We weld steel frames and brackets in small batches, mostly by hand, and want to offer a robot for this work.
Please design a floor-standing six-axis arc welding robot that carries its own torch, wire feeder and wire. The controller and welding source stand in separate cabinets.

1. Volume: 400 robots a year.
2. Payload: 6 kg at the tool flange, torch included.
3. Reach: wrist centre at least 1,300 mm from the vertical axis.
4. Travel: base ±150°, forearm roll ±130°, wrist bend ±100°, torch rotation ±300°.
5. Speed: at least 130°/s on every axis.
6. Repeatability: ±0.1 mm at the tool flange.
7. Access: everything ahead of the elbow must enter an opening 280 mm wide. No cable or hose may hang beside the forearm or wrist, where fixtures would catch it.
8. Wire: 1.2 mm, on a standard D300 spool (EN ISO 544). The operator must see how much is left.
9. Welding current: 350 A at 35% duty and 280 A at 60%, air-cooled torch, in a shop at up to 40 °C.
10. Connections: all leads from the cabinets plug in at the robot's foot.
11. Floor: it bolts to our existing plates, with four M16 anchors on a 320 mm square.
12. Mass: no more than 220 kg with a full spool.
13. Supply: 220 V servo drives, with no more than 5.1 kW of rated motor power in all.
14. Protection: IP54, among spatter and grinding dust.
15. Safety: the arm must hold its position when power is cut, and a torch collision must stop the robot.

# The design

**What the arm has to carry**

I start with the arm stretched out level, because that sizes axis 2. I set axis 2 160 mm ahead of axis 1, the upper arm at 600 mm, and the wrist centre 675 mm along and 205 mm off from axis 3. The reach is then 160 + 600 + √(675² + 205²) = 1,465 mm.

My mass estimates outboard of axis 2 are upper arm 16 kg at 0.3 m, elbow with feeder 25 kg at 0.7 m, forearm 14 kg at 1.0 m and wrist 4 kg at 1.3 m. I put the payload's 6 kg at 1.55 m, since a torch's weight sits about 100 mm past the flange. Together that is 51 kg m, or about 500 N m. The same masses about axis 3 give about 163 N m.

A 2 kW motor of 6.4 N m through 121 to 1 gives 6.4 × 121 × 0.8 = 620 N m, and its reducer is rated at 600. That holds the arm without a balancing spring, so I leave the spring out. The 100 N m to spare is only 10 kg at 1 m, so every casting beyond axis 2 is aluminium A356. Base and turret put no weight on axis 2 or 3, and they are ductile iron.

**Getting nine lines through a turning base**

The simplest axis 1 has its motor in line with the reducer. Then the harness must go round the outside. At ±150° on a drum of 168 mm radius, that is 5.24 × 0.168 = 0.88 m of loose cable to store where people walk. I take a hollow cycloidal reducer instead, with the motor 100 mm to one side. A 22-tooth pinion drives a 78-tooth centre gear, 115 to 1 in all.

The motor gives 4.1 × 115.37 × 0.8 = 378 N m. The stretched arm has about 67 kg m² of inertia, which alone takes about half a second to reach full speed at rated torque.

The lines run up a steel tube of 45 mm bore. The stops stand 3° outside ±165°. If only the straight 345 mm on the axis took the twist, it would see 165 / 0.345 = 478°/m, and torsion-rated cable takes 360. So I add a U-loop that slides on a plate in the base. With its two end bends, the rise is 533 mm long and twists by 310°/m even if the loop sticks. A cradle on a bent S355 bracket clamps the top end.

The welding lead is 70 mm². The duty in the brief comes to 280 × √0.6 = 217 A rms, against 260 A for that lead in a bundle at 40 °C.

**A wrist with the torch cable inside**

A 200 W motor mounted outside the wrist's 70 mm half-width would reach 70 + 115 = 185 mm from the middle. The opening allows 140. I put both wrist motors across the forearm's bridge, 282 and 351 mm behind the wrist centre, and drive forward by 3 mm pitch belts in two hollow beams. The forearm is then 244 mm wide over its covers. It forks round the wrist and leaves the middle free for the torch cable.

The right belt turns a strain wave reducer of 80 to 1 on axis 5. The left belt turns a shaft on axis 5, a mitre pair and a pinion that drives a ring gear on a hollow reducer, again 80 to 1. Bending the wrist therefore turns axis 6 slightly, and the controller must correct for it.

Axis 4 has a hollow reducer too. Its 400 W motor sits beside the barrel, 127 mm from the axis, and drives a tube by belt. A liner of 51 mm bore, pressed into the forearm, keeps the 24 mm torch cable and two 8 mm motor leads off the spinning tube.

| Axis | Needed | Rated | Limited by |
|---|---|---|---|
| 2 | 500 N m | 600 N m | reducer |
| 3 | 163 N m | 206 N m | motor, about 3.2 × 81 × 0.8 |
| 4 | under 27 N m (axis 5's 17, and the forearm's 14 kg less than 67 mm off axis) | 43 N m | reducer |
| 5 | 17 N m (6 kg at 243 mm, 4 kg at 70 mm) | 22 N m | reducer |
| 6 | about 3 N m (6 kg, 50 mm off axis) | 27 N m | reducer |

**Castings and their weak sections**

Base, turret, upper arm, elbow, forearm and wrist are hollow shapes with bored seats. At 400 a year they suit sand casting with cores, then milling. Weldments would need many curved plates and would distort before boring. The process asks for draft, walls of about 8 mm and windows that hold the cores.

The upper arm is a closed box. Its weakest sections are near the shoulder, where the recess round the reducer's screws, and then a core window, thin it. The section modulus there is at least about 20,000 mm³, so axis 1's peak of 1,135 N m gives at most about 57 MPa. As cast, A356 yields at about 85 MPa, only 1.5 times that. The arm, elbow, forearm and wrist castings are therefore aged to T6 before milling, which brings the yield to about 165 MPa, 2.9 times the arm's stress, at some cost and distortion. But each swing reverses that stress, and the fatigue strength of sand-cast A356-T6 is only about 60 MPa, so the arm's fatigue life has still to be worked out.

The forward stop of axis 2 must take the drive's peak and the arm's weight together: (1,500 + 500) / 0.106 m = 19 kN. At full speed the same masses bring another 165 J, which is at least 16.5 kN over the buffer's 10 mm. Its lug stands on a web that runs out into the arm's head. 

The gears that I don't buy are hobbed and case-hardened, except the pinion shaft, which is induction-hardened. Round pieces are turned, and sheet pieces are cut by laser.

**Keeping the welding current out of the arm**

The feeder body is live. It sits on a 12 mm acetal pad with laminate bushes round its screws, and the torch sits on a laminate flange, with no screw that reaches from the torch to the arm. The feeder rides on the elbow, so the torch cable is short. The spool stands on the turret, in a clear polycarbonate guard that is open in front, with a spring and nut to set its drag.

I buy the motors, reducers, belts, bearings, seals, feeder and torch. Each motor has a 24 V brake and a multi-turn encoder. The torch has a collision sensor wired into the stop circuit.

**Building and servicing it**

Reducer 1 goes into the turret, and the turret onto the base. The cable tube and harness follow from below, before the bottom plate closes the drum. Motor 1, reducer 2, the upper arm and the elbow come next.

The wrist is built aside and hung in the fork. The forearm then slides into the elbow, and belt 4 is tensioned from outside its closed case. The wrist belts lie behind screwed covers. Grease plugs serve the gear rooms, and pin holes or gauges set each axis to zero.

**Check against the brief**

1. Volume: the processes suit 400 a year; not costed.
2. Payload: met on rated torque, with link masses estimated. Axis 5 has the least in hand, about 2 kg more at the same place. The reducers' tilting moments are still to be checked against their ratings.
3. Reach: met, 1,465 mm.
4. Travel: met, ±165°, ±150°, ±110° and ±360°.
5. Speed: met; axis 2 is slowest at 149°/s, with its motor at 3,005 rpm.
6. Repeatability: to be tested. The axis 1 gears have 0.1 mm of play, which is 0.1 / 78 / 32.54 × 1,608 = 0.06 mm at the outstretched flange. The reducers add theirs.
7. Access: met at 244 mm with the forearm unrolled; part-rolled, it can need about 290 mm, a miss. While the forearm is in the opening, the controller must therefore keep the roll within 10° of level, or between 60° and 120° either way, which costs some torch positions inside. The buyer must be asked whether that will do; if not, the beams must be narrower. The forearm is 176 mm deep, so at the allowed roll angles it needs at most 244 × cos 60° + 176 × sin 60° = 274 mm. The cables lie inside the forearm or between its beams.
8. Wire: met; the coil on the D300 spool shows through the clear guard.
9. Current: met for the harness lead, 217 A against 260. The bought torch is rated 350 A; its heating at this duty is to be tested.
10. Connections: met, on one plate at the base.
11. Floor: met, 18 mm holes on a 320 mm square.
12. Mass: estimated at 180 kg with 11 kg of wire, so 184 kg with a full 15 kg; to be weighed.
13. Supply: met, 1.3 + 2 + 1 + 0.4 + 0.2 + 0.2 = 5.1 kW at 220 V.
14. IP54: missed at the base, elsewhere to be tested. It relies on glands, lip seals and gasketed covers, but the connector box is open to the drum, and so to the cable tube and the gaps round the bottom plate. The box must get a wall with glands, and the spool guard a clear lid against dust.
15. Safety: brakes and collision sensor are fitted; holding and stopping are to be tested.

Some weak spots stay open. Where it moves, the harness bends as tightly as 3.5 diameters of its thickest line, though makers usually ask for 7.5 or more, and the wire conduit to an estimated 60 mm radius in the worst pose. Both must get wider bends, and then a life test. The gear teeth are not ground, which costs strength and quietness. The stress in the forward stop's lug and buffer at 35 kN or more has still to be worked out, as have the blows on the other stops. There are no lifting eyes, so the robot is slung round its folded arm. A sling can slip there and drop the robot, so safe lifting is missed. The turret must get tapped bosses for lifting eyes, their size and place worked out from 184 kg, the folded robot's centre of mass and slings that clear the arm.

The model that follows doesn't have these bosses yet. They, the stops, the arm's fatigue, the tight bends, the base's sealing, the forearm's roll in the opening and the reducers' tilting moments must be settled before release.

design.py (build123d, millimetres) builds the pieces and their assembly, and ends with product, the parts list, where each made piece names the folder of its shop programs. Its other words: bodies: what moves as one, the first standing still; joins: how the copies of a body hold; joints: a tree, each at 0 in the pose drawn; couples: gears, screws, belts and cables; cables: drawn only; order: each copy with the way it comes from, and how far; show: about six seconds of the product at work; stands: false if it is held, hung or bolted down; mounted: what a wall, door or bench holds; yearly: how many are made in a year; spec: the ratings, loads, sizes and flows of such a product; drives: what moves each axis; tools: tool points with their payload. Part 1 of 5:

FILE: design.py
"""Six-axis hollow-wrist arc welding robot, 6 kg payload, with wire feeder, spool and torch."""

import math
from functools import cache
from typing import NamedTuple

from build123d import *


# ---------------------------------------------------------------- Axes
SHOULDER_REACH, SHOULDER_HEIGHT = 160, 460  # axis 2, ahead of axis 1 and above the floor
ARM_LENGTH, ARM_LEAN = 600, 35  # axis 2 to axis 3; degrees behind upright, as posed
ELBOW_OFFSET, FOREARM_LENGTH = 205, 675  # axis 3 up to axis 4, and on to the wrist centre
FLANGE_DROP = 143  # wrist centre to the tool flange's face
RANGE_1, RANGE_2, RANGE_3 = (-165, 165), (-100 - ARM_LEAN, 70 - ARM_LEAN), (ARM_LEAN - 80, ARM_LEAN + 80)  # from the pose as drawn
OVERRUN = 3  # degrees from the end of a range to its buffer

# ---------------------------------------------------------------- Shop standards
PITCH = {3: 0.5, 4: 0.7, 5: 0.8, 6: 1, 8: 1.25, 10: 1.5, 12: 1.75, 16: 1.5, 20: 1.5}  # M16 and M20: the fine threads of cable glands
CLEARANCE = {3: 3.4, 4: 4.5, 5: 5.5, 6: 6.6, 8: 9, 10: 11, 12: 13.5}
HEAD = {3: 5.5, 4: 7, 5: 8.5, 6: 10, 8: 13, 10: 16, 12: 18}  # ISO 4762
HEX_KEY = {3: 2.5, 4: 3, 5: 4, 6: 5, 8: 6, 10: 8, 12: 10}
DRAFT = math.tan(math.radians(1.2))  # of cast walls that a pattern forms
LEAD_IN = 0.5  # chamfer at the mouth of a seat and the end of a spigot
SPIGOT_PLAY = 0.04  # off the diameter of a spigot
RUNNING_GAP = 0.1  # between the fixed and the turning part of a bought unit
CORD, GROOVE_DEPTH, GROOVE_WIDTH = 2, 1.6, 2.7  # O-rings, squeezed by a fifth
SHEET, BEND_RADIUS = 5, 8  # S355: shelf and outlet arm bear 150 N at their ends
X, Y, Z = Vector(1, 0, 0), Vector(0, 1, 0), Vector(0, 0, 1)
ORIGIN = (0, 0)


def polar(radius, angle, centre=ORIGIN):
    return centre[0] + radius * math.cos(math.radians(angle)), centre[1] + radius * math.sin(math.radians(angle))


def circle_of(diameter, count, start=0):
    return [polar(diameter / 2, start + 360 * k / count) for k in range(count)]


def box(u0, u1, v0, v1, radius=0):
    return [(u0, v0, radius), (u1, v0, radius), (u1, v1, radius), (u0, v1, radius)]


def square(side, radius=0):
    return box(-side / 2, side / 2, -side / 2, side / 2, radius)


def shifted(corners, spot):
    return [(u + spot[0], v + spot[1], radius) for u, v, radius in corners]


def swung(corners, angle, centre=ORIGIN):
    """The outline, turned about its origin and then moved to that centre."""
    return [(*polar(math.hypot(u, v), math.degrees(math.atan2(v, u)) + angle, centre), radius) for u, v, radius in corners]


def arc_corners(radius, start, end, centre=ORIGIN):
    """Three corners whose roundings join to one arc between those angles."""
    step = (end - start) / 3
    return [(*polar(radius / math.cos(math.radians(step / 2)), start + step * (k + 0.5), centre), radius) for k in range(3)]


def frame(origin, z=Z, x=X):
    return Plane(origin, x_dir=x, z_dir=z).location


def point(axis, spot, along):
    """The point at a spot of the plane across the axis: (y, z) for x, (x, z) for y, (x, y) for z."""
    return Vector(*{"x": (along, *spot), "y": (spot[0], along, spot[1]), "z": (*spot, along)}[axis])


def looking(spot, angle, y):
    """At a spot (x, z) beside an axis along y, its z pointing at that angle from x."""
    return frame(point("y", spot, y), point("y", polar(1, angle), 0), Y)


class Bolts(NamedTuple):
    """A pattern of screws. The heads bear on the place's XY plane, and the shanks point to its -z."""

    place: Location
    spots: list
    size: int
    length: float
    grip: float  # from the head to the start of the tapped hole
    through: float = 0  # thickness of a wall that is tapped right through

    def on(self, place):
        return self._replace(place=place * self.place)

    def places(self):
        return [self.place * Pos(*spot) for spot in self.spots]

    @property
    def thread_depth(self):
        return self.through or math.ceil(self.length - self.grip + 1.5 * PITCH[self.size])

    @property
    def drill_depth(self):
        return self.through or self.thread_depth + math.ceil(2 * PITCH[self.size])


class Holes(NamedTuple):
    """Plain holes, drilled toward the place's -z."""

    place: Location
    spots: list
    diameter: float
    depth: float
    reamed: bool = False
    pointed: bool = False  # it ends in the drill's point

    def on(self, place):
        return self._replace(place=place * self.place)

    def places(self):
        return [self.place * Pos(*spot) for spot in self.spots]


def facing(holes):
    """The same holes in the piece that lies against their face."""
    return holes._replace(place=holes.place * Rot(180, 0, 0), spots=[(u, -v) for u, v in holes.spots])


class Seat(NamedTuple):
    """A stepped bore along an axis, from its mouth on: (diameter, floor) for each step."""

    axis: str
    centre: tuple
    mouth: float
    steps: list
    lead_ins: int = 1  # how many of its steps start with a chamfer


# ---------------------------------------------------------------- Buffers, plugs and cable fittings
class Buffer(NamedTuple):
    """A polyurethane pad on a steel disc with a stud: its seat on z = 0."""

    diameter: float
    height: float
    stud: Bolts


BUFFER, SMALL_BUFFER = Buffer(20, 10, Bolts(Location(), [ORIGIN], 6, 8, 0)), Buffer(15, 8, Bolts(Location(), [ORIGIN], 4, 10, 0))
GREASE_PLUG, GREASE_WAY, DRAIN_PLUG = 8, 6, 12  # each gear room is filled through one plug while another is out
# A pin through two marks sets an axis to its zero: axes 1 and 4 as drawn, axis 2 at -23, axis 3 at 20 and axis 5 at 90. Axis 6, as drawn, takes a gauge with two pins.
MASTER_PIN, SMALL_MASTER_PIN = 8, 3


def grease_outlet(place, depth):
    """A plug's thread, and the way on from it."""
    return Bolts(place, [ORIGIN], GREASE_PLUG, 9, 0), Holes(place, [ORIGIN], GREASE_WAY, depth, pointed=True)


class Gland(NamedTuple):
    thread: int
    flats: float
    height: float
    cable: float  # the thickest that it takes

    def port(self, place, wall):
        return Bolts(place, [ORIGIN], self.thread, GLAND_THREAD, 0, wall)


GLAND_THREAD, GLAND, LARGE_GLAND = 12, Gland(16, 19, 23, 10), Gland(20, 25, 27, 13)
CLIP, LARGE_CLIP, CLIP_WIDTH, CLIP_WALL, CLIP_LEG, CLIP_REACH = 15, 22, 12, 2.3, 1.6, 6.5  # rubber-lined P-clips, a millimetre under their bundles


def clip_bolt(bundle, through=0):
    """The bundle runs along x."""
    return Bolts(Pos(0, 0, CLIP_LEG), [(0, bundle / 2 + CLIP_REACH)], 5, 10, CLIP_LEG, through)


# The harness as it lies in a saddle: each line's diameter, and its place across and above the floor. It is 29 wide and 22.5 high.
HARNESS = {"power": (13, -8, 6.5), "encoder": (9, -9.6, 17.4), "welding": (16, 6.5, 8), "gas": (7, -1.2, 16.5), "feeder": (7, 10, 19)}
MOTOR_LINES = {"motor 1": (8, 10.5, -3.5), "encoder 1": (5, 4, -2), "encoder 2": (5, -4, -2), "motor 2": (8, -10.5, -3.5)}  # through axis 1 they lie under the harness
SADDLE_LENGTH, SADDLE_HALF, SADDLE_HEIGHT, SADDLE_WAY = 20, 27, 27, (14.25, 21.5)  # half width and height of its way, which squeezes the harness
SADDLE = [(-SADDLE_HALF, 0, 0), (-SADDLE_WAY[0], 0, 0), (-SADDLE_WAY[0], SADDLE_WAY[1], 4.5), (*SADDLE_WAY, 4.5), (SADDLE_WAY[0], 0, 0), (SADDLE_HALF, 0, 0),
          (SADDLE_HALF, SADDLE_HEIGHT, 1), (-SADDLE_HALF, SADDLE_HEIGHT, 1)]
CLAMP_BOLTS = Bolts(Pos(0, 0, SADDLE_HEIGHT), [(0, -21), (0, 21)], 4, 40, SADDLE_HEIGHT)
GROMMET_LIP, GROMMET_BARB, GROMMET_WALL = 3, 1, 2  # the barb is pushed through the wall


# ---------------------------------------------------------------- Servo motors, each with a 24 V brake and a 17-bit encoder
class Servo(NamedTuple):
    """Flange face on z = 0, shaft toward +z, plugs toward +y."""

    side: float
    bolt_circle: float
    spigot: float
    spigot_height: float
    flange: float
    shaft: float
    shoulder: float
    shaft_end: float
    key: float
    stator: float  # length of the square body
    tail: float  # width of the brake and encoder housing
    length: float
    plugs: tuple = ()  # (distance behind the flange, width, height of the top above the axis)
    end_screw: int = 0


SERVO_130 = Servo(130, 145, 110, 6, 12, 22, 8, 57, 6, 170, 82, 236, ((84, 40, 119), (204, 36, 79)), 8)
SERVO_130_SHORT = SERVO_130._replace(stator=136, length=202, plugs=((70, 40, 119), (170, 36, 79)))
SERVO_80 = Servo(80, 90, 70, 3, 8, 19, 5, 35, 6, 168, 80, 211, ((112, 30, 54), (160, 22, 52)), 6)
SERVO_60 = Servo(60, 70, 50, 3, 7, 14, 4, 30, 5, 96, 60, 141, ((62, 24, 45), (122, 18, 42)))
SERVO_60_SHORT = Servo(60, 70, 50, 3, 6, 11, 4, 30, 4, 80, 56, 115)  # flying leads
END_THREAD = 18  # depth of the tapped hole in a shaft's end


def motor_bolts(servo, size, length, through=0):
    return Bolts(frame((0, 0, -servo.flange), -Z), circle_of(servo.bolt_circle, 4, 45), size, length, servo.flange, through)


MOTOR_130_BOLTS, MOTOR_80_BOLTS = motor_bolts(SERVO_130, 8, 25), motor_bolts(SERVO_80, 6, 20)
MOTOR_130_RING, MOTOR_80_RING = 116, 73  # bores of the O-rings in the flanges


# ---------------------------------------------------------------- Reducers
class Cycloid(NamedTuple):
    """A two-stage cycloidal reducer. Its case seats on z = 0, and its output faces +z."""

    outside: float
    flange: float
    spigot: float
    spigot_length: float
    output: float
    output_face: float
    hub: float  # the input gear's seal track
    gear_end: float
    motor_face: float
    case_bolts: Bolts
    output_bolts: Bolts
    end_bolt: Bolts
    dowel: Holes
    output_ring: float  # bore of the O-ring in the output face, which keeps the grease from the screws' holes


DOWEL, DOWEL_LENGTH, DOWEL_HOLE = 6, 16, 9  # ISO 2338, clocks each output
DOWEL_SLOT = (9, DOWEL + 0.02)  # in the link, along the radius: the spigot centres it, and the dowel only keeps it from turning
REDUCER_2 = Cycloid(183, 24, 150, 18, 128, 38, 35, 26, -43,
                    Bolts(Pos(0, 0, 24), circle_of(168, 16, 11.25), 8, 40, 24),
                    Bolts(Pos(0, 0, 55), circle_of(94, 12, 15), 10, 35, 17),
                    Bolts(Pos(0, 0, 26), [ORIGIN], 8, 25, 12),
                    Holes(Pos(0, 0, 38), [(29, 0)], DOWEL, DOWEL_HOLE, True), 70)
REDUCER_3 = Cycloid(145, 22, 112, 16, 100, 38, 30, 18, -38,
                    Bolts(Pos(0, 0, 22), circle_of(130, 16, 11.25), 6, 35, 22),
                    Bolts(Pos(0, 0, 58), circle_of(72, 12, 15), 8, 35, 20),
                    Bolts(Pos(0, 0, 18), [ORIGIN], 6, 35, 21),
                    Holes(Pos(0, 0, 38), [(21, 0)], DOWEL, DOWEL_HOLE, True), 54)
RATIO_2, RATIO_3 = 121, 81

# Axis 1: a hollow cycloidal reducer, its output face on z = 0
R1_RATIO, R1_OUTPUT, R1_BODY, R1_OUTSIDE, R1_BORE = 32.54, 190, 222, 250, 57
R1_CASE_FOOT, R1_FLANGE, R1_TOP = 8, (36, 58), 78
R1_INPUT, R1_INPUT_FLANGE, R1_INPUT_FACE, R1_GEAR_SPIGOT = 72, 92, 95, 64
R1_CASE_BOLTS = Bolts(frame((0, 0, R1_FLANGE[0]), -Z), circle_of(236, 12, 5), 8, 35, R1_FLANGE[1] - R1_FLANGE[0])
R1_OUTPUT_BOLTS = Bolts(frame((0, 0, -18), -Z), circle_of(150, 12, 15), 10, 35, 18)
R1_DOWEL = Holes(frame((0, 0, 0), -Z), [(55, 0)], DOWEL, DOWEL_HOLE, True)
R1_OUTPUT_RING, R1_DRAIN_SPOT = 124, (0, 54)


class WaveUnit(NamedTuple):
    """A closed strain wave reducer on a crossed roller bearing: the fixed face on z = 0, the output's toward +z."""

    body: float
    body_length: float
    outside: float
    output_face: float
    fixed_bolts: Bolts
    output_bolts: Bolts


# Axes 4 to 6
REDUCER_4 = WaveUnit(124, 22, 146, 42, Bolts(frame((0, 0, -11), -Z), circle_of(106, 12, 15), 5, 20, 11),
                     Bolts(frame((0, 0, 23), -Z), circle_of(136, 12, 15), 4, 25, 19))
R4_RATIO, R4_BORE, R4_INPUT, R4_INPUT_FACE, R4_TUBE_SPIGOT = 50, 57, 84, -6, 63
REDUCER_5 = WaveUnit(60, 15, 78, 31, Bolts(frame((0, 0, -11), -Z), circle_of(49, 8, 22.5), 3, 16, 11),
                     Bolts(frame((0, 0, 16), -Z), circle_of(70, 16, 11.25), 3, 20, 15, 10))
R5_RATIO, R5_INPUT, R5_SHAFT, R5_SHOULDER, R5_SHAFT_END = 80, 28, 11, -12, -34
R6_RATIO, R6_BODY, R6_DEPTH, R6_OUTSIDE, R6_FLANGE = 30, 96, 23, 120, 6
R6_OUTPUT, R6_OUTPUT_FACE, R6_BORE, R6_INPUT, R6_INPUT_FACE, R6_GEAR_SPIGOT = 92, 14, 42, 60, -26, 45
R6_CASE_BOLTS = Bolts(Pos(0, 0, R6_FLANGE), circle_of(112, 12, 15), 3, 12, R6_FLANGE)


# ---------------------------------------------------------------- Gears and belts
class Gear(NamedTuple):
    module: float
    teeth: int
    width: float
    backlash: float = 0.06  # of the module, off each tooth

    @property
    def radius(self):
        return self.module * self.teeth / 2


PINION_1, CENTRE_GEAR = Gear(2, 22, 20, 0.025), Gear(2, 78, 16, 0.025)  # no weight takes up their play
PINION_6, RING_GEAR = Gear(1, 24, 9), Gear(1, 64, 7)
MITRE = Gear(1, 20, 4)
PINION_1_HUB, PINION_1_LENGTH, PINION_1_KEYWAY = 35, 51, (6.06, 13.8)  # DIN 6885, D10: its width, and its floor from the axis
CENTRE_GEAR_WEB, CENTRE_GEAR_RIM = 10, 132
CENTRE_GEAR_BOLTS = Bolts(Pos(0, 0, CENTRE_GEAR_WEB), circle_of(80, 6), 5, 20, CENTRE_GEAR_WEB)
RING_GEAR_BOLTS = Bolts(Pos(0, 0, RING_GEAR.width), circle_of(53, 6), 3, 12, RING_GEAR.width)
MITRE_BORE, MITRE_BACK, MITRE_FRONT, MITRE_HUB = 8, 21, 7.6, 16  # its faces, from the cones' apex


class Belt(NamedTuple):
    pitch: float
    teeth: int
    driver: int
    follower: int
    back: float  # outside the pitch line
    land: float  # inside the pitch line
    tooth: float  # depth of a tooth

    def radius(self, teeth):
        return teeth * self.pitch / (2 * math.pi)

    @property
    def centres(self):
        """The distance between the pulleys that takes up the belt's length."""
        step = self.radius(self.driver) - self.radius(self.follower)
        straight = self.pitch * (self.teeth - (self.driver + self.follower) / 2)
        return (straight + math.sqrt(straight**2 - 8 * step**2)) / 4


BELT_4 = Belt(5, 89, 25, 50, 1.1, 0.57, 2)  # HTD 5M
BELT_5 = Belt(3, 223, 30, 30, 0.8, 0.38, 1.1)  # HTD 3M
BELT_6 = Belt(3, 268, 30, 30, 0.8, 0.38, 1.1)  # HTD 3M
BELT_WIDTH = 9
PULLEY_GROOVE = {5: (3.4, 2.2), 3: (2, 1.25)}  # width and depth, by pitch
PULLEY_KEY = {8: (2, 1), 11: (4, 1.8), 14: (5, 2.3)}  # DIN 6885: the keyway's width and depth, by bore
PULLEY_HUB, PULLEY_FLANGE, PULLEY_FACE = 7.5, 1.2, 10.6
PULLEY_MIDDLE = PULLEY_HUB + PULLEY_FLANGE + PULLEY_FACE / 2
PULLEY_LENGTH = PULLEY_HUB + 2 * PULLEY_FLANGE + PULLEY_FACE
HOLLOW_PULLEY_HUB, HOLLOW_PULLEY_FACE = 81, 12
SET_SCREW, SET_SCREW_LENGTH = 4, 4
HOLLOW_PULLEY_HUB_LENGTH, HOLLOW_PULLEY_NOSE = 9, (71, 6)  # the tube's bearing stops on the nose

# Bearings and lip seals: bore, outside, width
BEARING_6800, BEARING_6810, BEARING_6813 = (10, 19, 5), (50, 65, 7), (65, 85, 10)
BEARING_GRIP, BEARING_SLIP = 0.01, 0.02  # on the diameter: a pressed ring's k5, and the play of a ring that slides on
SEAL_1, SEAL_2, SEAL_3, SEAL_6 = (50, 65, 8), (35, 52, 7), (30, 47, 7), (40, 52, 5)

# ---------------------------------------------------------------- Base, about axis 1 on the floor
BASE_HEIGHT, BASE_DECK, BASE_DECK_TOP, BASE_DECK_UNDER = 133, 104, 108, 86
BASE_PARTING = 20
BASE_WALL = [(146, 0), (164, 0), (168, 5), (168.4, BASE_PARTING), (166, BASE_HEIGHT, 2), (157.6, BASE_HEIGHT), (157, BASE_DECK_TOP, 5), (0, BASE_DECK_TOP),
             (0, BASE_DECK_UNDER), (92, BASE_DECK_UNDER, 6), (112, 96, 10), (158, 96, 8), (159, 20, 6), (146, 13, 3)]
ANCHOR_SQUARE, ANCHOR_HOLE, ANCHOR_SEAT, FOOT_HEIGHT = 320, 18, 32, 26  # M16 anchors
FOOT_PLAN = [(153, -52, 3), (221, -41, 8), (264, 0, 8), (221, 41, 8), (153, 52, 3)]
FOOT_SIDE = [(150, 0), (270, 0), (270, FOOT_HEIGHT), (216, FOOT_HEIGHT, 20), (150, 62)]
FOOT_HOLLOW = [(156, -44, 3), (236, -32, 3), (236, 32, 3), (156, 44, 3)]  # between a foot's two gussets
ANCHOR_HOLES = Holes(Pos(0, 0, FOOT_HEIGHT), [corner[:2] for corner in square(ANCHOR_SQUARE)], ANCHOR_HOLE, FOOT_HEIGHT)
ANCHOR_SEATS = [Seat("z", spot, FOOT_HEIGHT, [(ANCHOR_SEAT, FOOT_HEIGHT - 2)], 0) for spot in ANCHOR_HOLES.spots]
FLOOR_DOWELS = Holes(Pos(0, 0, FOOT_HEIGHT), circle_of(502, 2, 135), 6, FOOT_HEIGHT, True)
DECK_DRAINS = Holes(Pos(0, 0, BASE_DECK_TOP), circle_of(270, 4, 45), 7, 12)
DATUM_PAD = box(-173, -158, -24, 24, 4), 0, BASE_PARTING, 23
BOX_REAR, BOX_WALL, BOX_TOP, BOX_HALF, HOOD_HALF = 309, 8, 120, 98, 84  # the connector box, and the hood on it
BOX_SIDE = [(125, 3), (BOX_REAR, 3, 10), (BOX_REAR, 132, 8), (262, 132, 12), (238, BOX_TOP, 12), (125, BOX_TOP)]
HOOD_SIDE = box(222, BOX_REAR, 100, 156, 6)
BOX_ROOM = [(110, 14, 6), (BOX_REAR - BOX_WALL, 14, 6), (BOX_REAR - BOX_WALL, 123, 6), (266, 123, 8), (232, 106, 12), (110, 106, 6)]
HOOD_ROOM = box(231, BOX_REAR - BOX_WALL, 90, 148, 4)
BOX_PASSAGE, BOX_WINDOW = box(-62, 62, 16, 84, 12), box(-70, 70, 28, 132, 6)
BOX_BLEND = [(106, -124, 0), (134, -99, 18), (166, -97, 0), (166, -92, 0), (106, -92, 0)], 24, 112  # into the drum
CLAMP_RIB_MIDDLE, CLAMP_RIB_FACE = 122, 44  # under the deck, for the harness's saddle and clip
CLAMP_RIB = box(CLAMP_RIB_MIDDLE - 9, CLAMP_RIB_MIDDLE + 9, -62, 29, 4), CLAMP_RIB_FACE, 100
DRAIN_HEIGHT, DRAIN_RIB = 96, (box(-10, 10, 80, 162, 2), BASE_DECK_UNDER + 1, 100)  # reducer 1's old grease leaves by the drum's side
BASE_DRAIN = Bolts(frame((0, 167, DRAIN_HEIGHT), Y), [ORIGIN], DRAIN_PLUG, 13, 0)
BASE_DRAIN_WAYS = [Holes(BASE_DRAIN.place * Pos(0, 0, -15), [ORIGIN], 10, 103, pointed=True), Holes(Pos(0, 0, BASE_DECK), [R1_DRAIN_SPOT], 8, BASE_DECK - DRAIN_HEIGHT, pointed=True)]
CABLE_TUBE, CABLE_TUBE_BORE, CABLE_TUBE_FLANGE, CABLE_TUBE_LENGTH = 50, 45, (78, 6), 180
TUBE_BUSH = (41, 53, 4, 10)  # bore, lip, its height, length in the tube
BASE_SEAT = Seat("z", ORIGIN, BASE_DECK_TOP, [(R1_OUTPUT, BASE_DECK), (CABLE_TUBE, BASE_DECK_UNDER)])
TUBE_RING_SEAT = Seat("z", ORIGIN, BASE_DECK_UNDER, [(CABLE_TUBE + 2 * GROOVE_WIDTH, BASE_DECK_UNDER + GROOVE_DEPTH)], 0)  # for an O-ring
CABLE_TUBE_BOLTS = Bolts(frame((0, 0, 0), -Z), circle_of(64, 4, 45), 5, 12, CABLE_TUBE_FLANGE[1])
BOTTOM_PLATE, BOTTOM_FLAT, BOTTOM_THICKNESS, BOTTOM_LEVEL = 288, 142, 2, 10  # the harness's loop slides on it; water drains round its rim and at the flat behind the saddle
BOTTOM_EAR, BOTTOM_EAR_PLAY = 40, 0.4
BOTTOM_SEATS = [Seat("z", spot, 0, [(BOTTOM_EAR, BOTTOM_LEVEL)]) for spot in circle_of(304, 4, 45)]  # under the feet, for its ears
BOTTOM_BOLTS = Bolts(frame((0, 0, 0), -Z), circle_of(328, 4, 45), 4, 8, BOTTOM_THICKNESS)

# The stop of axis 1, about its middle. Each flank of its nose carries a buffer, square to the turret's lug as they meet.
STOP_MIDDLE, STOP_HEIGHT, STOP_BAR, STOP_NOSE, STOP_LUG_HALF = 208, 32, (10, 78), 177, 9
STOP_ANGLE, STOP_FLANK = 180 - RANGE_1[1] - OVERRUN, STOP_LUG_HALF + SMALL_BUFFER.height
STOP_SIDE = [*((x - STOP_MIDDLE, x * math.tan(math.radians(STOP_ANGLE)) - STOP_FLANK / math.cos(math.radians(STOP_ANGLE)), radius) for x, radius in ((STOP_NOSE, 1), (STOP_MIDDLE - STOP_BAR[0], 7.5))),
             (-STOP_BAR[0], STOP_BAR[1], 3), (*STOP_BAR, 3)]
STOP_BLOCK = [*((u, -v, radius) for u, v, radius in STOP_SIDE), *STOP_SIDE[::-1]]
BUFFERS_ON_STOP = [Pos(-STOP_MIDDLE, 0, 0) * Rot(0, 0, side * STOP_ANGLE) * frame((185, -side * STOP_FLANK, 23.5), side * Y) for side in (-1, 1)]
STOP_BOLTS = Bolts(Pos(0, 0, 14), [(0, -56), (0, 56)], 8, 25, 14, 14)
STOP_DOWEL = (10, 30)  # two hardened dowels, pressed into the base, take the blow
STOP_DOWELS = Holes(Pos(0, 0, 0), [(0, -30), (0, 30)], STOP_DOWEL[0] - 0.03, STOP_BOLTS.through, True)
STOP_MARK = Holes(Pos(0, 0, STOP_HEIGHT), [ORIGIN], MASTER_PIN, 16, True)

# The connector plate: x across the robot, y up, z out of the box
PLATE, PLATE_THICKNESS = box(-84, 84, 17, 146, 6), 4
PLATE_BOLTS = Bolts(Pos(0, 0, PLATE_THICKNESS), [(side * u, v) for side in (-1, 1) for u, v in ((77, 26), (77, 86), (60, 138))], 5, 10, PLATE_THICKNESS, BOX_WALL)
SOCKET, SOCKET_NOSE, SOCKET_HOLE, SOCKET_FRONT, SOCKET_BACK, SOCKET_THICKNESS = 40, 29, 30, 19, 18, 3  # WS series, size 28
SOCKET_BOLTS = Bolts(Pos(0, 0, SOCKET_THICKNESS), [corner[:2] for corner in square(32)], 3, 8, SOCKET_THICKNESS, PLATE_THICKNESS)
SOCKET_SPOTS = {"encoder": (-3, 48), "welding": (47, 48), "feeder": (47, 106)}
POWER_SPOT, POWER_FLANGE, POWER_HOOD, POWER_HOLE = (-48, 76), (box(-21.5, 21.5, -56.5, 56.5, 4), 4), (box(-21.5, 21.5, -46.5, 46.5, 4), 29), box(-17.5, 17.5, -41, 41, 3)  # heavy-duty size 16B
POWER_BOLTS = Bolts(Pos(0, 0, POWER_FLANGE[1]), [corner[:2] for corner in box(-16, 16, -51.5, 51.5)], 4, 8, POWER_FLANGE[1], PLATE_THICKNESS)
POWER_RELIEFS = Holes(Pos(*POWER_SPOT), POWER_BOLTS.spots[:2], 5, 2)  # in the base, under the tips of the two lower screws
GAS_PORT, GAS_NUT = Bolts(Pos(0, 0, PLATE_THICKNESS), [(47, 77)], 10, 14, 0, PLATE_THICKNESS), (16, 8.4)  # ISO 4032
LUG, LUG_LENGTH, LUG_THICKNESS = 9, 16, 2
PLATE_EARTH_BOLT = Bolts(Pos(0, 0, LUG_THICKNESS), [ORIGIN], 4, 6, LUG_THICKNESS, PLATE_THICKNESS)
BASE_EARTH_BOLT = Bolts(Pos(0, 0, LUG_THICKNESS), [ORIGIN], 4, 8, LUG_THICKNESS)
BOARD, BOARD_THICKNESS, SPACER = box(-30, 30, -16, 16, 2), 1.6, (6, 6)
BOARD_BOLTS = Bolts(Pos(0, 0, BOARD_THICKNESS), [(u, v) for u in (-26, 26) for v in (-12, 12)], 3, 12, BOARD_THICKNESS + SPACER[1], PLATE_THICKNESS)
BOARD_HOLE, BOARD_IN, BOARD_OUT = 3.2, -19, 8  # screw holes; the battery's and the encoders' connectors
BATTERY, BATTERY_LUG = (40, 15, 16), (60, 9, 2)
BATTERY_BOLTS = Bolts(Pos(0, 0, BATTERY_LUG[2]), [(-25, 0), (25, 0)], 3, 6, BATTERY_LUG[2], PLATE_THICKNESS)

# ---------------------------------------------------------------- Turret, about axis 1 on the floor
AXIS_2 = (-SHOULDER_REACH, SHOULDER_HEIGHT)
TURRET_SKIRT, TURRET_SEAT_FACE, TURRET_CEILING, TURRET_DECK = 137, BASE_DECK + R1_FLANGE[1], 228, 240
TURRET_DRUM = [(157, TURRET_SKIRT), (166, TURRET_SKIRT, 2), (167, 146, 2), (174, 149, 3), (174, 160, 3), (164, 164, 4), (163, TURRET_DECK, 14),
               (0, TURRET_DECK), (0, TURRET_CEILING), (108, TURRET_CEILING, 6), (108, TURRET_SEAT_FACE), (128, TURRET_SEAT_FACE),
               (128, 186, 8), (124, 198, 8), (124, TURRET_CEILING, 6), (154, TURRET_CEILING, 8)]
CHEEK_NEAR, CHEEK_FAR, CHEEK, CHEEK_CUP, ARM_AT_SHOULDER = -28, 45, 195, 176, 80
MOTOR_2_FACE = CHEEK_FAR + REDUCER_2.motor_face
PEDESTAL_FRONT, PEDESTAL_REAR, PEDESTAL_NEAR = -203, -14, -89
PEDESTAL_FOOT, PEDESTAL_TOP, PEDESTAL_NECK = 208, 352, 380  # the near wall ends at the top; the front runs on into the cheek
PEDESTAL = {height: [(PEDESTAL_FRONT, CHEEK_FAR, 3), (PEDESTAL_FRONT, front, 4), belly, (PEDESTAL_REAR, PEDESTAL_NEAR, 3), (PEDESTAL_REAR, CHEEK_FAR, 3)]
            for height, front, belly in ((PEDESTAL_FOOT, -34, (-125, -76, 120)), (PEDESTAL_NECK, 11, (-136, -66, 100)))}
BUTTRESS = [(30, PEDESTAL_FOOT), (76, PEDESTAL_FOOT, 3), (76, 330, 4), (CHEEK_FAR, 359), (30, 359)], PEDESTAL_FRONT, -148
PEDESTAL_ROOM = {height: [(-150, 35, 6), (-150, front, 6), belly, (0, -80), (0, 60), (-50, 60), (-50, 35, 3)]
                 for height, front, belly in ((TURRET_DECK, -46, (-122, -64, 100)), (PEDESTAL_NECK + 2, -31, (-127, -57, 70)))}
FRONT_POCKET = {PEDESTAL_FRONT - 1: [(-21, 217, 4), (67, 217, 4), (67, 326, 4), (28, 367, 2), (22, 367, 2)],
                -161: [(-41, 217, 4), (67, 217, 4), (67, 326, 4), (40, 351, 2), (-22, 338, 2)]}  # its near side follows the wall
CUP_ARC = (-55, 232)  # the cup is open below, and its front runs out on a tangent into the near wall
CUP_END, CUP_TANGENT = (polar(CHEEK_CUP / 2, angle, AXIS_2) for angle in CUP_ARC)
CUP_RUN_OUT = CUP_TANGENT[0] + (CUP_TANGENT[1] - PEDESTAL_TOP) * math.tan(math.radians(CUP_ARC[1] - 180))
CUP = [(CUP_RUN_OUT, PEDESTAL_TOP), (CUP_END[0], PEDESTAL_TOP), CUP_END, *arc_corners(CHEEK_CUP / 2, *CUP_ARC, AXIS_2)]
CUP_WALL = [(*polar(CHEEK / 2 / math.cos(math.radians(180 - (CUP_ARC[1] - CUP_ARC[0]) / 2)), sum(CUP_ARC) / 2 + 180, AXIS_2), 8), *arc_corners(CHEEK / 2, *CUP_ARC, AXIS_2)]
CHEEK_WEB = [(-170, 360), (-50, 360), (-50, 420, 30), (-78, 508), (-170, 508)]
MARK_RADIUS_2, TOP_LUG_ANGLE, ARM_MARK_ANGLE = 132, 83, 5  # the lug's hole and the arm's lie on one circle
TOP_LUG_SPOT = polar(MARK_RADIUS_2, TOP_LUG_ANGLE, AXIS_2)
TOP_LUG = box(-168, -120, 560, 599, 3), 24, 32
TOP_LUG_MARK, TOP_LUG_HOLES = (Holes(frame(point("y", TOP_LUG_SPOT, TOP_LUG[1]), -Y), spots, d, TOP_LUG[2] - TOP_LUG[1], d == MASTER_PIN) for spots, d in (([ORIGIN], MASTER_PIN), ([(-16, 0), (16, 0)], 4)))
TOP_LUG_FLARE = {525: box(-206, -97, -22, 43, 12), 576: box(-167, -121, 25, 31, 2)}
STOP_LUG = box(-190, -160, -STOP_LUG_HALF, STOP_LUG_HALF, 3), TURRET_SKIRT, 210
RIM_LUG = box(-32, 45, 157, 181, 4), -180, -155
RIM_LUG_HOLES = Bolts(frame((8, -180, 169), -Y), [(-16, 0), (16, 0)], 6, 9, 0)
TRAY_EAR = box(180, STOP_MIDDLE + 11, -11, 11, 8), 192, 202  # over the stop block
TRAY_MARK = Holes(Pos(0, 0, TRAY_EAR[2]), [(STOP_MIDDLE, 0)], MASTER_PIN, TRAY_EAR[2] - TRAY_EAR[1], True)

# The stops of axis 2: going forward, a lug on the arm's head meets a buffer on the cheek; going back, the arm's flank meets one on a post
FORWARD_STOP_ANGLE, FORWARD_STOP_FACE = 57, ARM_AT_SHOULDER - 3
FORWARD_STOP, FORWARD_STOP_FOOT = [(96, 0, 1), (116, 0, 1), (112, 26, 3), (93, 26, 2)], [(90, -1, 2), (117, -1, 2), (113, 27, 3), (86, 27, 2)]  # out from axis 2, and round it
BACK_STOP_SPOT, BACK_STOP_SLOPE, BACK_STOP_Y, BACK_STOP = (-11.5, 404.5), 22, 100, 24  # the middle of the post's top, its slope, and its side
BUFFERS_ON_TURRET = [looking(polar(106, FORWARD_STOP_ANGLE, AXIS_2), FORWARD_STOP_ANGLE - 90, FORWARD_STOP_FACE - BUFFER.diameter / 2), looking(BACK_STOP_SPOT, 90 + BACK_STOP_SLOPE, BACK_STOP_Y)]
HARNESS_ARM = [(40, 214), (128, 230, 10), (188, 256, 4), (188, 300, 4), (130, 300, 4), (130, 262, 10), (40, 244)], -150, -116
HOLDER_LENGTH, HOLDER_HEIGHT, HOLDER_HALF, HOLDER_FOOT = 16, 60, 23.5, (26, 12)  # an upright fork on that arm; half width and height of its foot
HOLDER_FLOOR = HOLDER_HEIGHT - SADDLE_WAY[1]
HOLDER_SIDE = [(HOLDER_FOOT[0], 0, 0), (*HOLDER_FOOT, 1), (HOLDER_HALF, HOLDER_FOOT[1] + 6, 5), (HOLDER_HALF, HOLDER_HEIGHT, 0), (SADDLE_WAY[0], HOLDER_HEIGHT, 0), (SADDLE_WAY[0], HOLDER_FLOOR, 4.5)]
HOLDER = [*HOLDER_SIDE, *((-u, v, radius) for u, v, radius in reversed(HOLDER_SIDE))]
HOLDER_BOLTS = Bolts(Pos(0, 0, 10), [(0, -7), (0, 7)], 5, 20, 10)  # sunk under the harness
HARNESS_CLAMP, HARNESS_CLAMP_THICKNESS = box(-HOLDER_LENGTH / 2, HOLDER_LENGTH / 2, -HOLDER_HALF - 1, HOLDER_HALF + 1, 2), 4  # across the fork, it squeezes the harness
HARNESS_CLAMP_BOLTS = Bolts(Pos(0, 0, HARNESS_CLAMP_THICKNESS), [(0, -19), (0, 19)], 4, 12, HARNESS_CLAMP_THICKNESS)
TWIST_BEND, TWIST_REACH, TWIST_ANGLE = 60, 56, 260  # the bend at each end of the harness's run on axis 1: its radius, and how far out and which way it ends
LOOP_CURL, LOOP_SWEEP, LOOP_ARC = 56, 90, 150  # the U-loop in the base: the radii of its two arcs, and the angle of each
CRADLE_HALF, CRADLE_HEIGHT, CRADLE_LAND, CRADLE_CHANNEL = HOLDER_HALF + 1, 32, (6.25, 6.5), 3  # the harness hangs in it: encoder lines on its land, motor lines in its channels
CRADLE_FLOOR = CRADLE_HEIGHT - SADDLE_WAY[1]
CRADLE_SIDE = [(CRADLE_HALF, 0, 0), (CRADLE_HALF, CRADLE_HEIGHT, 0), (SADDLE_WAY[0], CRADLE_HEIGHT, 1), (SADDLE_WAY[0], CRADLE_CHANNEL, 3.4), (CRADLE_LAND[0], CRADLE_CHANNEL, 3.4), (*CRADLE_LAND, 0)]
CRADLE = [*CRADLE_SIDE, *((-u, v, radius) for u, v, radius in reversed(CRADLE_SIDE))]
CRADLE_BOLTS = HARNESS_CLAMP_BOLTS.on(Pos(0, 0, CRADLE_HEIGHT))._replace(length=40, grip=HARNESS_CLAMP_THICKNESS + CRADLE_HEIGHT, through=SHEET)
BRACKET_HEIGHT, BRACKET_FOOT, BRACKET_STRAIGHT = 113, (29, 51), 30  # it carries the cradle; how far its foot reaches out from axis 1 and along the near wall
BRACKET_BOLTS = Bolts(Pos(0, 0, SHEET), [(20.5, v) for v in (-12, -42)], 5, 16, SHEET)  # on the middle of that wall
TRAY, TRAY_FOOT, TRAY_TOP = box(12, 186, -100, 100, 8), 190, 308  # the wall round motor 1
TRAY_ROOM = [(0, -86), (62, -86, 5), (68, -92, 5), (178, -92, 5), (178, 92, 5), (0, 92)]
MOTOR_1_ANGLE, MOTOR_1_FACE = 10, 256
MOTOR_1_SPOT = polar(PINION_1.radius + CENTRE_GEAR.radius, MOTOR_1_ANGLE)
MOTOR_1_PAD, TUBE_BOSS, PINION_ROOM = 132, (82, MOTOR_1_FACE), (54, 184)
TURRET_SEATS = {
    "reducer 1": Seat("z", ORIGIN, TURRET_SEAT_FACE, [(R1_BODY, 184)]),
    "tube seal": Seat("z", ORIGIN, TUBE_BOSS[1], [(SEAL_1[1], TUBE_BOSS[1] - SEAL_1[2]), (54, TURRET_CEILING)]),
    "motor 1": Seat("z", MOTOR_1_SPOT, MOTOR_1_FACE, [(SERVO_130.spigot, 249), (PINION_ROOM[0], TURRET_CEILING)]),
    "reducer 2": Seat("y", AXIS_2, CHEEK_FAR, [(REDUCER_2.spigot, 25), (SEAL_2[1], 25 - SEAL_2[2]), (42, 9)], 2),
    "motor 2": Seat("y", AXIS_2, MOTOR_2_FACE, [(SERVO_130.spigot, 9)]),
}
TRAY_DRAINS = Holes(Pos(0, 0, TURRET_DECK), [(170, -80), (170, 80)], 7, TURRET_DECK - TURRET_CEILING)
TURRET_PLUGS = Bolts(Pos(0, 0, TURRET_DECK), [(-60, 74), (58, -72)], GREASE_PLUG, 8, 0, TURRET_DECK - TURRET_CEILING)
OUTLET_ANGLE = -22.5  # of the grease outlets of reducers 2 and 3, between two case screws
OUTLET_2, OUTLET_2_WAY = grease_outlet(looking(polar(CHEEK / 2 + 0.1, OUTLET_ANGLE, AXIS_2), OUTLET_ANGLE, 25), 28)

# ---------------------------------------------------------------- Upper arm: x from axis 2 to axis 3, z toward its front
ARM_HEADS = (96, ORIGIN, (78, 180, 276)), (74, (ARM_LENGTH, 0), (-99, 0, 99))  # radius, centre, and the angles of its arc
ARM_FRONT, ARM_REAR = [(500, 62), (400, 59), (260, 66), (140, 75)], [(140, -84), (260, -77), (400, -66), (500, -63)]
ARM_WALL, ARM_EDGE = 8, 4
ARM_AT_ELBOW, ARM_BACK, ARM_HEAD_BACK = 55, 120, 96
ARM_SIDE = [(-100, ARM_AT_SHOULDER), (150, ARM_AT_SHOULDER, 700), (340, ARM_AT_ELBOW, 1000), (680, ARM_AT_ELBOW), (680, ARM_HEAD_BACK),
            (575, ARM_HEAD_BACK), (505, ARM_BACK), (-100, ARM_BACK)]
ARM_ROOM = [(84, -79, 12), (260, -69, 600), (400, -58, 600), (530, -53, 12), (530, 52, 12), (400, 49, 600), (260, 55, 600), (140, 65, 400), (84, 73, 12)]  # a closed box
ARM_WINDOW, ARM_WINDOW_SPOTS = box(-50, 50, -18, 18, 16), [(185, 0), (380, 0)]  # in its back, for the core's prints
SHOULDER_RECESS, ELBOW_RECESS = 132, 96  # round the output screws
REDUCER_3_SEAT_Y = 20
ARM_SEATS = {
    "reducer 2": Seat("y", ORIGIN, ARM_AT_SHOULDER, [(REDUCER_2.output, CHEEK_FAR + REDUCER_2.output_face)]),
    "reducer 3": Seat("y", (ARM_LENGTH, 0), ARM_AT_ELBOW, [(REDUCER_3.output, REDUCER_3_SEAT_Y + REDUCER_3.output_face)]),
    "screws 2": Seat("y", ORIGIN, ARM_BACK, [(SHOULDER_RECESS, 100)], 0),
    "screws 3": Seat("y", (ARM_LENGTH, 0), ARM_BACK, [(ELBOW_RECESS, 78)], 0),
}
ARM_BOSS, SHOULDER_BOSS_FACE = 22, 56
MARK_RADIUS_3, ELBOW_LUG_ANGLE, ARM_LUG_ANGLE = 88, 264, 189  # the elbow lug's hole and the arm lug's lie on one circle
ARM_LUG = swung(box(MARK_RADIUS_3 - 8, MARK_RADIUS_3 + 8, -23, 23, 4), ARM_LUG_ANGLE, (ARM_LENGTH, 0)), 49
ARM_LUG_SPOT, ARM_BOSS_SPOT = polar(MARK_RADIUS_3, ARM_LUG_ANGLE, (ARM_LENGTH, 0)), polar(MARK_RADIUS_2, ARM_MARK_ANGLE)
ARM_MARKS = [Holes(frame(point("y", spot, face), -Y), [ORIGIN], MASTER_PIN, 16, True) for spot, face in ((ARM_BOSS_SPOT, SHOULDER_BOSS_FACE), (ARM_LUG_SPOT, ARM_LUG[1]))]
ARM_LUG_BOSS = (16, 71)  # inside the box, behind the lug's mastering hole
ARM_LUG_HOLES = Holes(frame(point("y", ARM_LUG_SPOT, ARM_LUG[1]), -Y), [polar(16, ARM_LUG_ANGLE + side) for side in (-90, 90)], 4, 10)
HEAD_LUG_ANGLE = FORWARD_STOP_ANGLE - (90 - ARM_LEAN) + RANGE_2[0] - OVERRUN  # the lug that meets the cheek's buffer
HEAD_LUG, HEAD_LUG_FACE, HEAD_LUG_EASED = [(87, -42, 2), (108, -42, 2), (116, -BUFFER.height, 2), (95, -BUFFER.height, 2)], 64, (8, 5)  # eased to pass the buttress
HEAD_LUG_WEB, HEAD_LUG_BACK = [(72, -44, 2), (110, -44, 2), (119, -8, 4), (76, 40, 2)], 110  # the lug stands on it, and it runs out into the head's rim

# The stops of axis 3: two pegs on the arm meet the buffers on either side of a block on the elbow
PEG_RADIUS, PEG_FACE, FIRST_PEG_ANGLE, ELBOW_STOP_HALF = 86, 30, 145, 9
PEG_REACH = ELBOW_STOP_HALF + math.degrees(math.asin((BUFFER.height + ARM_BOSS / 2) / PEG_RADIUS))  # degrees from the block's middle to a peg that touches
ELBOW_STOP_ANGLE = FIRST_PEG_ANGLE + 90 - ARM_LEAN + RANGE_3[0] - OVERRUN - PEG_REACH
SECOND_PEG_ANGLE = ELBOW_STOP_ANGLE - PEG_REACH - (90 - ARM_LEAN) - RANGE_3[1] - OVERRUN
FIRST_PEG, SECOND_PEG = (polar(PEG_RADIUS, angle, (ARM_LENGTH, 0)) for angle in (FIRST_PEG_ANGLE, SECOND_PEG_ANGLE))
PEG_WEB = swung([(58, -34, 2), (97, -12, 6), (97, 12, 6), (58, 34, 2)], SECOND_PEG_ANGLE, (ARM_LENGTH, 0))  # the second peg stands on it, and it flares into the head's rim
PEG_HOLE = Holes(frame(point("y", FIRST_PEG, PEG_FACE), -Y), [ORIGIN], 8, 8)
ARM_PLUGS = [Bolts(frame((along, face, 0), Y), [ORIGIN], GREASE_PLUG, 8, 0, wall) for along, face, wall in ((0, 100, 17), (ARM_LENGTH, 78, 20))]
ARM_COVER = [(70, -84, 8), (260, -73, 600), (400, -62, 600), (500, -59, 8), (500, 58, 8), (400, 54, 600), (260, 61, 600), (140, 70, 300), (70, 80, 8)]
ARM_COVER_THICKNESS = 2.5
ARM_COVER_SPOTS = [(94, -68), (94, 62), (220, -64), (280, 47), (345, -55), (345, 44), (478, -45), (478, 44)]  # no head stands where the harness sweeps the cover
ARM_COVER_BOLTS = Bolts(frame((0, ARM_BACK + ARM_COVER_THICKNESS, 0), Y), [(s, -w) for s, w in ARM_COVER_SPOTS], 4, 10, ARM_COVER_THICKNESS, ARM_WALL)
ARM_SADDLES = (320, 465)  # the harness is free from the holder to the first, so that it bends gently with the arm fully forward
ARM_CLAMP_BOLTS = CLAMP_BOLTS._replace(grip=SADDLE_HEIGHT + ARM_COVER_THICKNESS, through=ARM_WALL)

# ---------------------------------------------------------------- Elbow housing, about axis 3
AXIS_4 = (0, ELBOW_OFFSET)

ELBOW_NOSE, ELBOW_REAR, ELBOW_NEAR, ELBOW_WALL = -187, -8, -90, 8
REDUCER_4_FACE, MOTOR_4_FACE, BELT_CASE_FLOOR = -185, -41, -33
BARREL = [(0, ELBOW_NOSE), (80, ELBOW_NOSE, 2), (80, -168, 20), (87, -148, 20), (87, ELBOW_REAR), (0, ELBOW_REAR)]
BARREL_ROOM = [(0, -174), (72, -174, 5), (72, -164, 12), (79, -144, 12), (79, 0), (0, 0)]
ELBOW_SIDE = [(-171, 172), (-171, 100), (-165, 57, 8), (-44, -43), (50, -30), (40, 40, 30), (49, 83, 4), (49, 100, 4), (6, 100), (6, 116, 2), (ELBOW_REAR, 116), (ELBOW_REAR, 172)]
ELBOW_FRONT_POCKET = [(-190, 97), (-112, 97, 6), (-62, -10), (-62, -60), (-190, -60)]
ELBOW_ROOM = [(-163, 105, 4), (-106, 105, 6), (-82, 54, 6), (-60, 54, 6), (-60, 93, 6), (-16, 93, 6), (-16, 166, 4), (-163, 166, 4)]  # walled off from motor 3's recess
ELBOW_RIB = [(-182, 140), (-182, 119, 6), (-140, 58, 20), (-55, -42), (-55, 140)]
MOTOR_3_FACE, MOTOR_3_CUP = REDUCER_3_SEAT_Y + REDUCER_3.motor_face, 112
ELBOW_CHEEK = [(0, REDUCER_3_SEAT_Y), (76, REDUCER_3_SEAT_Y, 1), (76, -8, 8), (64, -34, 20), (62, ELBOW_NEAR, 2), (0, ELBOW_NEAR)]
MOTOR_3_RECESS = box(-52, 16, 10, 86, 5)
RECESS_HOLES = Holes(frame((49, 0, 0), X, Y), [(-49, 68), (-60, 50)], 5, 49 - MOTOR_3_RECESS[1][0])
ELBOW_STOP = [(*polar(radius, ELBOW_STOP_ANGLE + side * ELBOW_STOP_HALF), 1) for radius, side in ((78.5, -1), (98, -1), (98, 1), (78.5, 1))], ARM_AT_ELBOW - 4
BUFFERS_ON_ELBOW = [looking(polar(88, ELBOW_STOP_ANGLE + side * ELBOW_STOP_HALF), ELBOW_STOP_ANGLE + side * (ELBOW_STOP_HALF + 90), PEG_FACE + BUFFER.diameter / 2) for side in (-1, 1)]
OUTLET_3, OUTLET_3_WAY = grease_outlet(looking(polar(ELBOW_CHEEK[1][0], OUTLET_ANGLE), OUTLET_ANGLE, 2), 25)
MOTOR_4_SPOT = (-BELT_4.centres, ELBOW_OFFSET)
BELT_CASE = [(-172, 173, 3), (-162, 163, 3), (-84, 163, 14), (-52, 118, 87), (87, 118, 87), (87, 292, 87), (-52, 292, 87), (-84, 247, 14), (-162, 247, 3), (-172, 237, 3)]
BELT_CASE_ROOM = box(-164, -40, 171, 239, 6)
TOP_PADS, TOP_PAD, TOP_PAD_BLEND = (-101, -26), (24, 96, 304), 5  # length, width, top
TOP_PAD_HOLES = Bolts(Pos(0, 0, TOP_PAD[2]), [(u, v) for u in TOP_PADS for v in (-36, 36)], 6, 8, 0)
ELBOW_LUG = box(-40, 12, -98, -60, 4), -12, 4
ELBOW_LUG_MARK, ELBOW_LUG_HOLES = (Holes(frame(point("y", polar(MARK_RADIUS_3, ELBOW_LUG_ANGLE), ELBOW_LUG[1]), -Y), spots, d, 16, d == MASTER_PIN)
                                   for spots, d in (([ORIGIN], MASTER_PIN), ([(-15, 0), (15, 0)], 4)))
MARK_RADIUS_4, MARK_ANGLE_4, NOSE_EAR_LENGTH = 95, 42, 14  # an ear on the barrel's nose, and a hole in the forearm's bridge
NOSE_EAR, NOSE_EAR_FACE = swung(box(76, MARK_RADIUS_4 + 10, -10, 10, 8), MARK_ANGLE_4, AXIS_4), ELBOW_NOSE + 4
NOSE_MARK = Holes(frame(point("x", polar(MARK_RADIUS_4, MARK_ANGLE_4, AXIS_4), NOSE_EAR_FACE), -X, Y), [ORIGIN], MASTER_PIN, NOSE_EAR_LENGTH, True)
ELBOW_FAR, ELBOW_FAR_WALL = REDUCER_3_SEAT_Y - 2, 10
ELBOW_WINDOW = box(-133, -66, 106, 124, 8)  # from the room into the junction box
ELBOW_GLANDS = {"power": LARGE_GLAND.port(frame((-88, ELBOW_FAR, 100), Y), ELBOW_FAR_WALL), "encoder": GLAND.port(frame((-54, ELBOW_FAR, 105), Y), ELBOW_FAR_WALL)}
ELBOW_SEATS = {
    "reducer 3": Seat("y", ORIGIN, REDUCER_3_SEAT_Y, [(REDUCER_3.spigot, 2), (SEAL_3[1], 2 - SEAL_3[2]), (38, -14)], 2),
    "motor 3": Seat("y", ORIGIN, MOTOR_3_FACE, [(SERVO_80.spigot, -14)]),
    "reducer 4": Seat("x", AXIS_4, ELBOW_NOSE, [(REDUCER_4.body, REDUCER_4_FACE), (90, -174)]),
    "motor 4": Seat("x", MOTOR_4_SPOT, BELT_CASE_FLOOR, [(53, MOTOR_4_FACE)], 0),  # wide, to tension the belt
}
NUT_PLATE, NUT_PLATE_BORE, NUT_PLATE_THICKNESS = square(SERVO_60.side, 6), 48, 5  # it slides with motor 4, whose screws are worked from outside the belt case
MOTOR_4_BOLTS = motor_bolts(SERVO_60, 5, 20, NUT_PLATE_THICKNESS)._replace(grip=SERVO_60.flange + ELBOW_WALL)
MOTOR_4_HOLES = Holes(Pos(0, 0, ELBOW_WALL), MOTOR_4_BOLTS.spots, 7.5, ELBOW_WALL)
BELT_4_PLANE = -20
CASE_COVER_THICKNESS = 13
CASE_COVER_SEAT = Seat("z", AXIS_4, 0, [(BEARING_6813[1] + BEARING_SLIP, BEARING_6813[2] + 1), (58, CASE_COVER_THICKNESS)])  # the outer ring floats
CASE_COVER_BOLTS = Bolts(Pos(0, 0, CASE_COVER_THICKNESS), [*(polar(83, a, AXIS_4) for a in (-125, -55, 0, 55, 125)), (-168, 205), (-120, 167), (-120, 243)], 4, 20, CASE_COVER_THICKNESS)
CASE_DOWELS, CASE_DOWEL_BOSS = Holes(Pos(0, 0, 0), [polar(79, angle, AXIS_4) for angle in (-90, 90)], DOWEL, DOWEL_LENGTH / 2, True), 14  # they centre the cover on axis 4
CASE_COVER_DOWELS = facing(CASE_DOWELS)._replace(diameter=DOWEL + 0.02, depth=DOWEL_HOLE)
DRIVE_TUBE, DRIVE_TUBE_FLANGE, DRIVE_TUBE_SHOULDER, DRIVE_TUBE_LENGTH = 68, 6, 144, 181
DRIVE_TUBE_BOLTS = Bolts(Pos(0, 0, DRIVE_TUBE_FLANGE), circle_of(76, 6), 3, 12, DRIVE_TUBE_FLANGE)
LINER, LINER_BORE, LINER_SEAT, LINER_GRIP, LINER_LENGTH = 55, 51, 54.5, 10, 247
PRESS, LINER_PRESS = 0.05, 0.09  # interference of a press fit, and of the thin liner
JUNCTION_BOX, JUNCTION_DEPTH, JUNCTION_WALL = box(-63, 63, -29, 29, 4), 22, 3
JUNCTION_ROOM = box(-53, 53, -26, 26, 6)
JUNCTION_BOLTS = Bolts(Pos(0, 0, 17), [(-58, 0), (58, 0)], 4, 25, 17, ELBOW_WALL)
JUNCTION_ENTRY, LEAD_GROMMET = 10.5, (5, 10, 14)  # height of the cables' holes; a sealing grommet's bore, hole and lip
JUNCTION_GLANDS = [GLAND.port(frame((JUNCTION_BOX[1][0], v, JUNCTION_ENTRY), X, Y), GLAND_THREAD) for v in (-15, 15)]  # motors 6 and 5
LEAD_HOLES = [Holes(frame((u, side * JUNCTION_BOX[2][1], JUNCTION_ENTRY), side * Y), [ORIGIN], LEAD_GROMMET[1], JUNCTION_WALL) for u, side in ((12, -1), (-24, -1), (30, 1), (-24, 1))]  # motors 3 and 4
TERMINALS, TERMINAL_LUG = (66, 16, 15), (82, 8, 4)
TERMINAL_BOLTS = Bolts(Pos(0, 0, TERMINAL_LUG[2]), [(-37, 0), (37, 0)], 3, 10, TERMINAL_LUG[2], ELBOW_WALL)
ENCODER_STRIP, ENCODER_LUG = (32, 10, 14), (46, 8, 4)
ENCODER_BOLTS = Bolts(Pos(0, 0, ENCODER_LUG[2]), [(-19.5, 0), (19.5, 0)], 3, 10, ENCODER_LUG[2], ELBOW_WALL)

# The feeder's shelf: its top on z = 0, its front face on x = 0
SHELF_LENGTH, SHELF_WIDTH, SHELF_DEPTH, SHELF_FLANGE_START, SHELF_FRONT_DEPTH = 250, 140, 30, 36, 29
SHELF_BOLTS = Bolts(frame((SHEET, 0, -21), X, Y), [(-48, 0), (-25, 0), (-2, 0)], 6, 16, SHEET)
SHELF_SIDE_HOLES = [Holes(frame((77, side * SHELF_WIDTH / 2, -22), side * Y), [ORIGIN], 6, SHEET) for side in (-1, 1)]
SHELF_NOTCH = (132, 140, 7)  # in the foot of each side: from, to, depth

# The wire feeder: the wire runs along x through its origin
FEEDER_DROP, FEEDER_PAD, FEEDER_PAD_THICKNESS = 75, box(-82, 40, -20, 28, 6), 12  # pad and bushes insulate the live feeder from the arm
BUSH_BORE, BUSH, BUSH_HOLE, BUSH_COLLAR = 6.2, 9, 9.3, (20, 4)
WASHER_6 = (6.4, 18, 1.6)  # ISO 7093: it spreads a screw's load over the collar
FEEDER_PLATE = [(-83, -63), (44, -63, 4), (76, -48, 4), (83, -18, 4), (83, 41, 3), (-83, 41, 3)]
FEEDER_GRIP = WASHER_6[2] + BUSH_COLLAR[1] + SHEET
FEEDER_BOLTS = Bolts(frame((0, 0, -FEEDER_DROP - FEEDER_GRIP), -Z), [(u, -4) for u in (-68, -21, 26)], 6, 35, FEEDER_GRIP + FEEDER_PAD_THICKNESS)
FEED_ROLL, PRESSURE_ROLL, ROLL_SPOT, LEVER_SPOT = 34, 26, 40, (67, -15)  # the rear half; the front one mirrors it
FEEDER_FACE, FEEDER_RIM, FEEDER_CHEEK, FEEDER_FLOOR, FEEDER_BACK = -24, -19, -10, 8, 22  # from the near side inward
FEEDER_BODY = [(-76, -54, 2), (44, -54, 4), (70, -40, 4), (83, -8, 4), (83, 4, 1), (-76, 4, 1)]
PRESSURE_ARM = [(4, 13, 3), (15, 13, 3), (15, 32, 4), (24, 32, 4), (28, 16, 6), (ROLL_SPOT, 2, 6), (54, 14, 6), (63, 34, 1), (68, 34, 1), (68, 28, 1), (86, 28, 2), (86, 42, 3), (4, 42, 2)]
ARM_HINGE, LEVER_POST = (9.5, 21), box(69, 83, 3, 26, 2)
LEVER_STEPS = ((18, 42, 62), (23, 62, 92))  # the tension knobs: flats, from, to
FEEDER_OUTLET, FEEDER_INLET = -150, 96

# ---------------------------------------------------------------- Forearm, about the wrist centre
BEAM_INNER, BEAM_WEB, BEAM_FLOOR, BEAM_FACE, BEAM_RIM, BEAM_HEAD = 72, 76, 82, 106, 10.5, 64
BEAM = [(-64, -64, 64), (23, -64, 63), (65, -29, 70), (281, 22, 60), (465, 22, 12), (465, 84, 14), (395, 112, 20), (246, 112, 20), (36, 64, 120), (-64, 64, 64)]
BRIDGE = [(240, 26, 3), (465, 26), (465, 84, 14), (395, 112, 20), (246, 112, 20), (225, 107, 2), (236, 62, 4)]
BRIDGE_ROOM, BRIDGE_ROOM_HALF = [(246, 33, 4), (428, 33, 4), (428, 90, 6), (393, 105, 6), (246, 105, 4)], 73
BEAM_RIDGE = {52: [(77, 60), (75, 42), (77, 20)], 100: [(77, 75), (60, 42), (77, -8)], 240: [(77, 107), (60, 66), (77, 24)]}
BEAM_SKIRT = {90: [(102, -20), (82, -25), (78, -27), (73, -27), (73, -10)], 281: [(104, 25), (72, 2), (69, -27), (62, -27), (62, 30)],
              440: [(104, 25), (72, 2), (69, -27), (62, -27), (62, 30)]}
DRUM, DRUM_FRONT = 160, 434
DRUM_REAR = FOREARM_LENGTH + ELBOW_NOSE - 1.5
REDUCER_4_SEAT = FOREARM_LENGTH + REDUCER_4_FACE - REDUCER_4.output_face
WRIST_MOTOR_HEIGHT, MOTOR_WINDOW = 67, (68, 63)
MOTOR_5_SPOT = (math.sqrt(BELT_5.centres**2 - WRIST_MOTOR_HEIGHT**2), WRIST_MOTOR_HEIGHT)
MOTOR_6_SPOT = (math.sqrt(BELT_6.centres**2 - WRIST_MOTOR_HEIGHT**2), WRIST_MOTOR_HEIGHT)
MOTOR_PLATE, MOTOR_PLATE_THICKNESS, MOTOR_PLATE_TRAVEL = box(-48, 48, -31, 31, 6), 5, 4
MOTOR_PLATE_BOLTS = Bolts(Pos(0, 0, MOTOR_PLATE_THICKNESS), [(u, v) for u in (-40, 40) for v in (-15, 15)], 4, 12, MOTOR_PLATE_THICKNESS, BEAM_FLOOR - BRIDGE_ROOM_HALF)
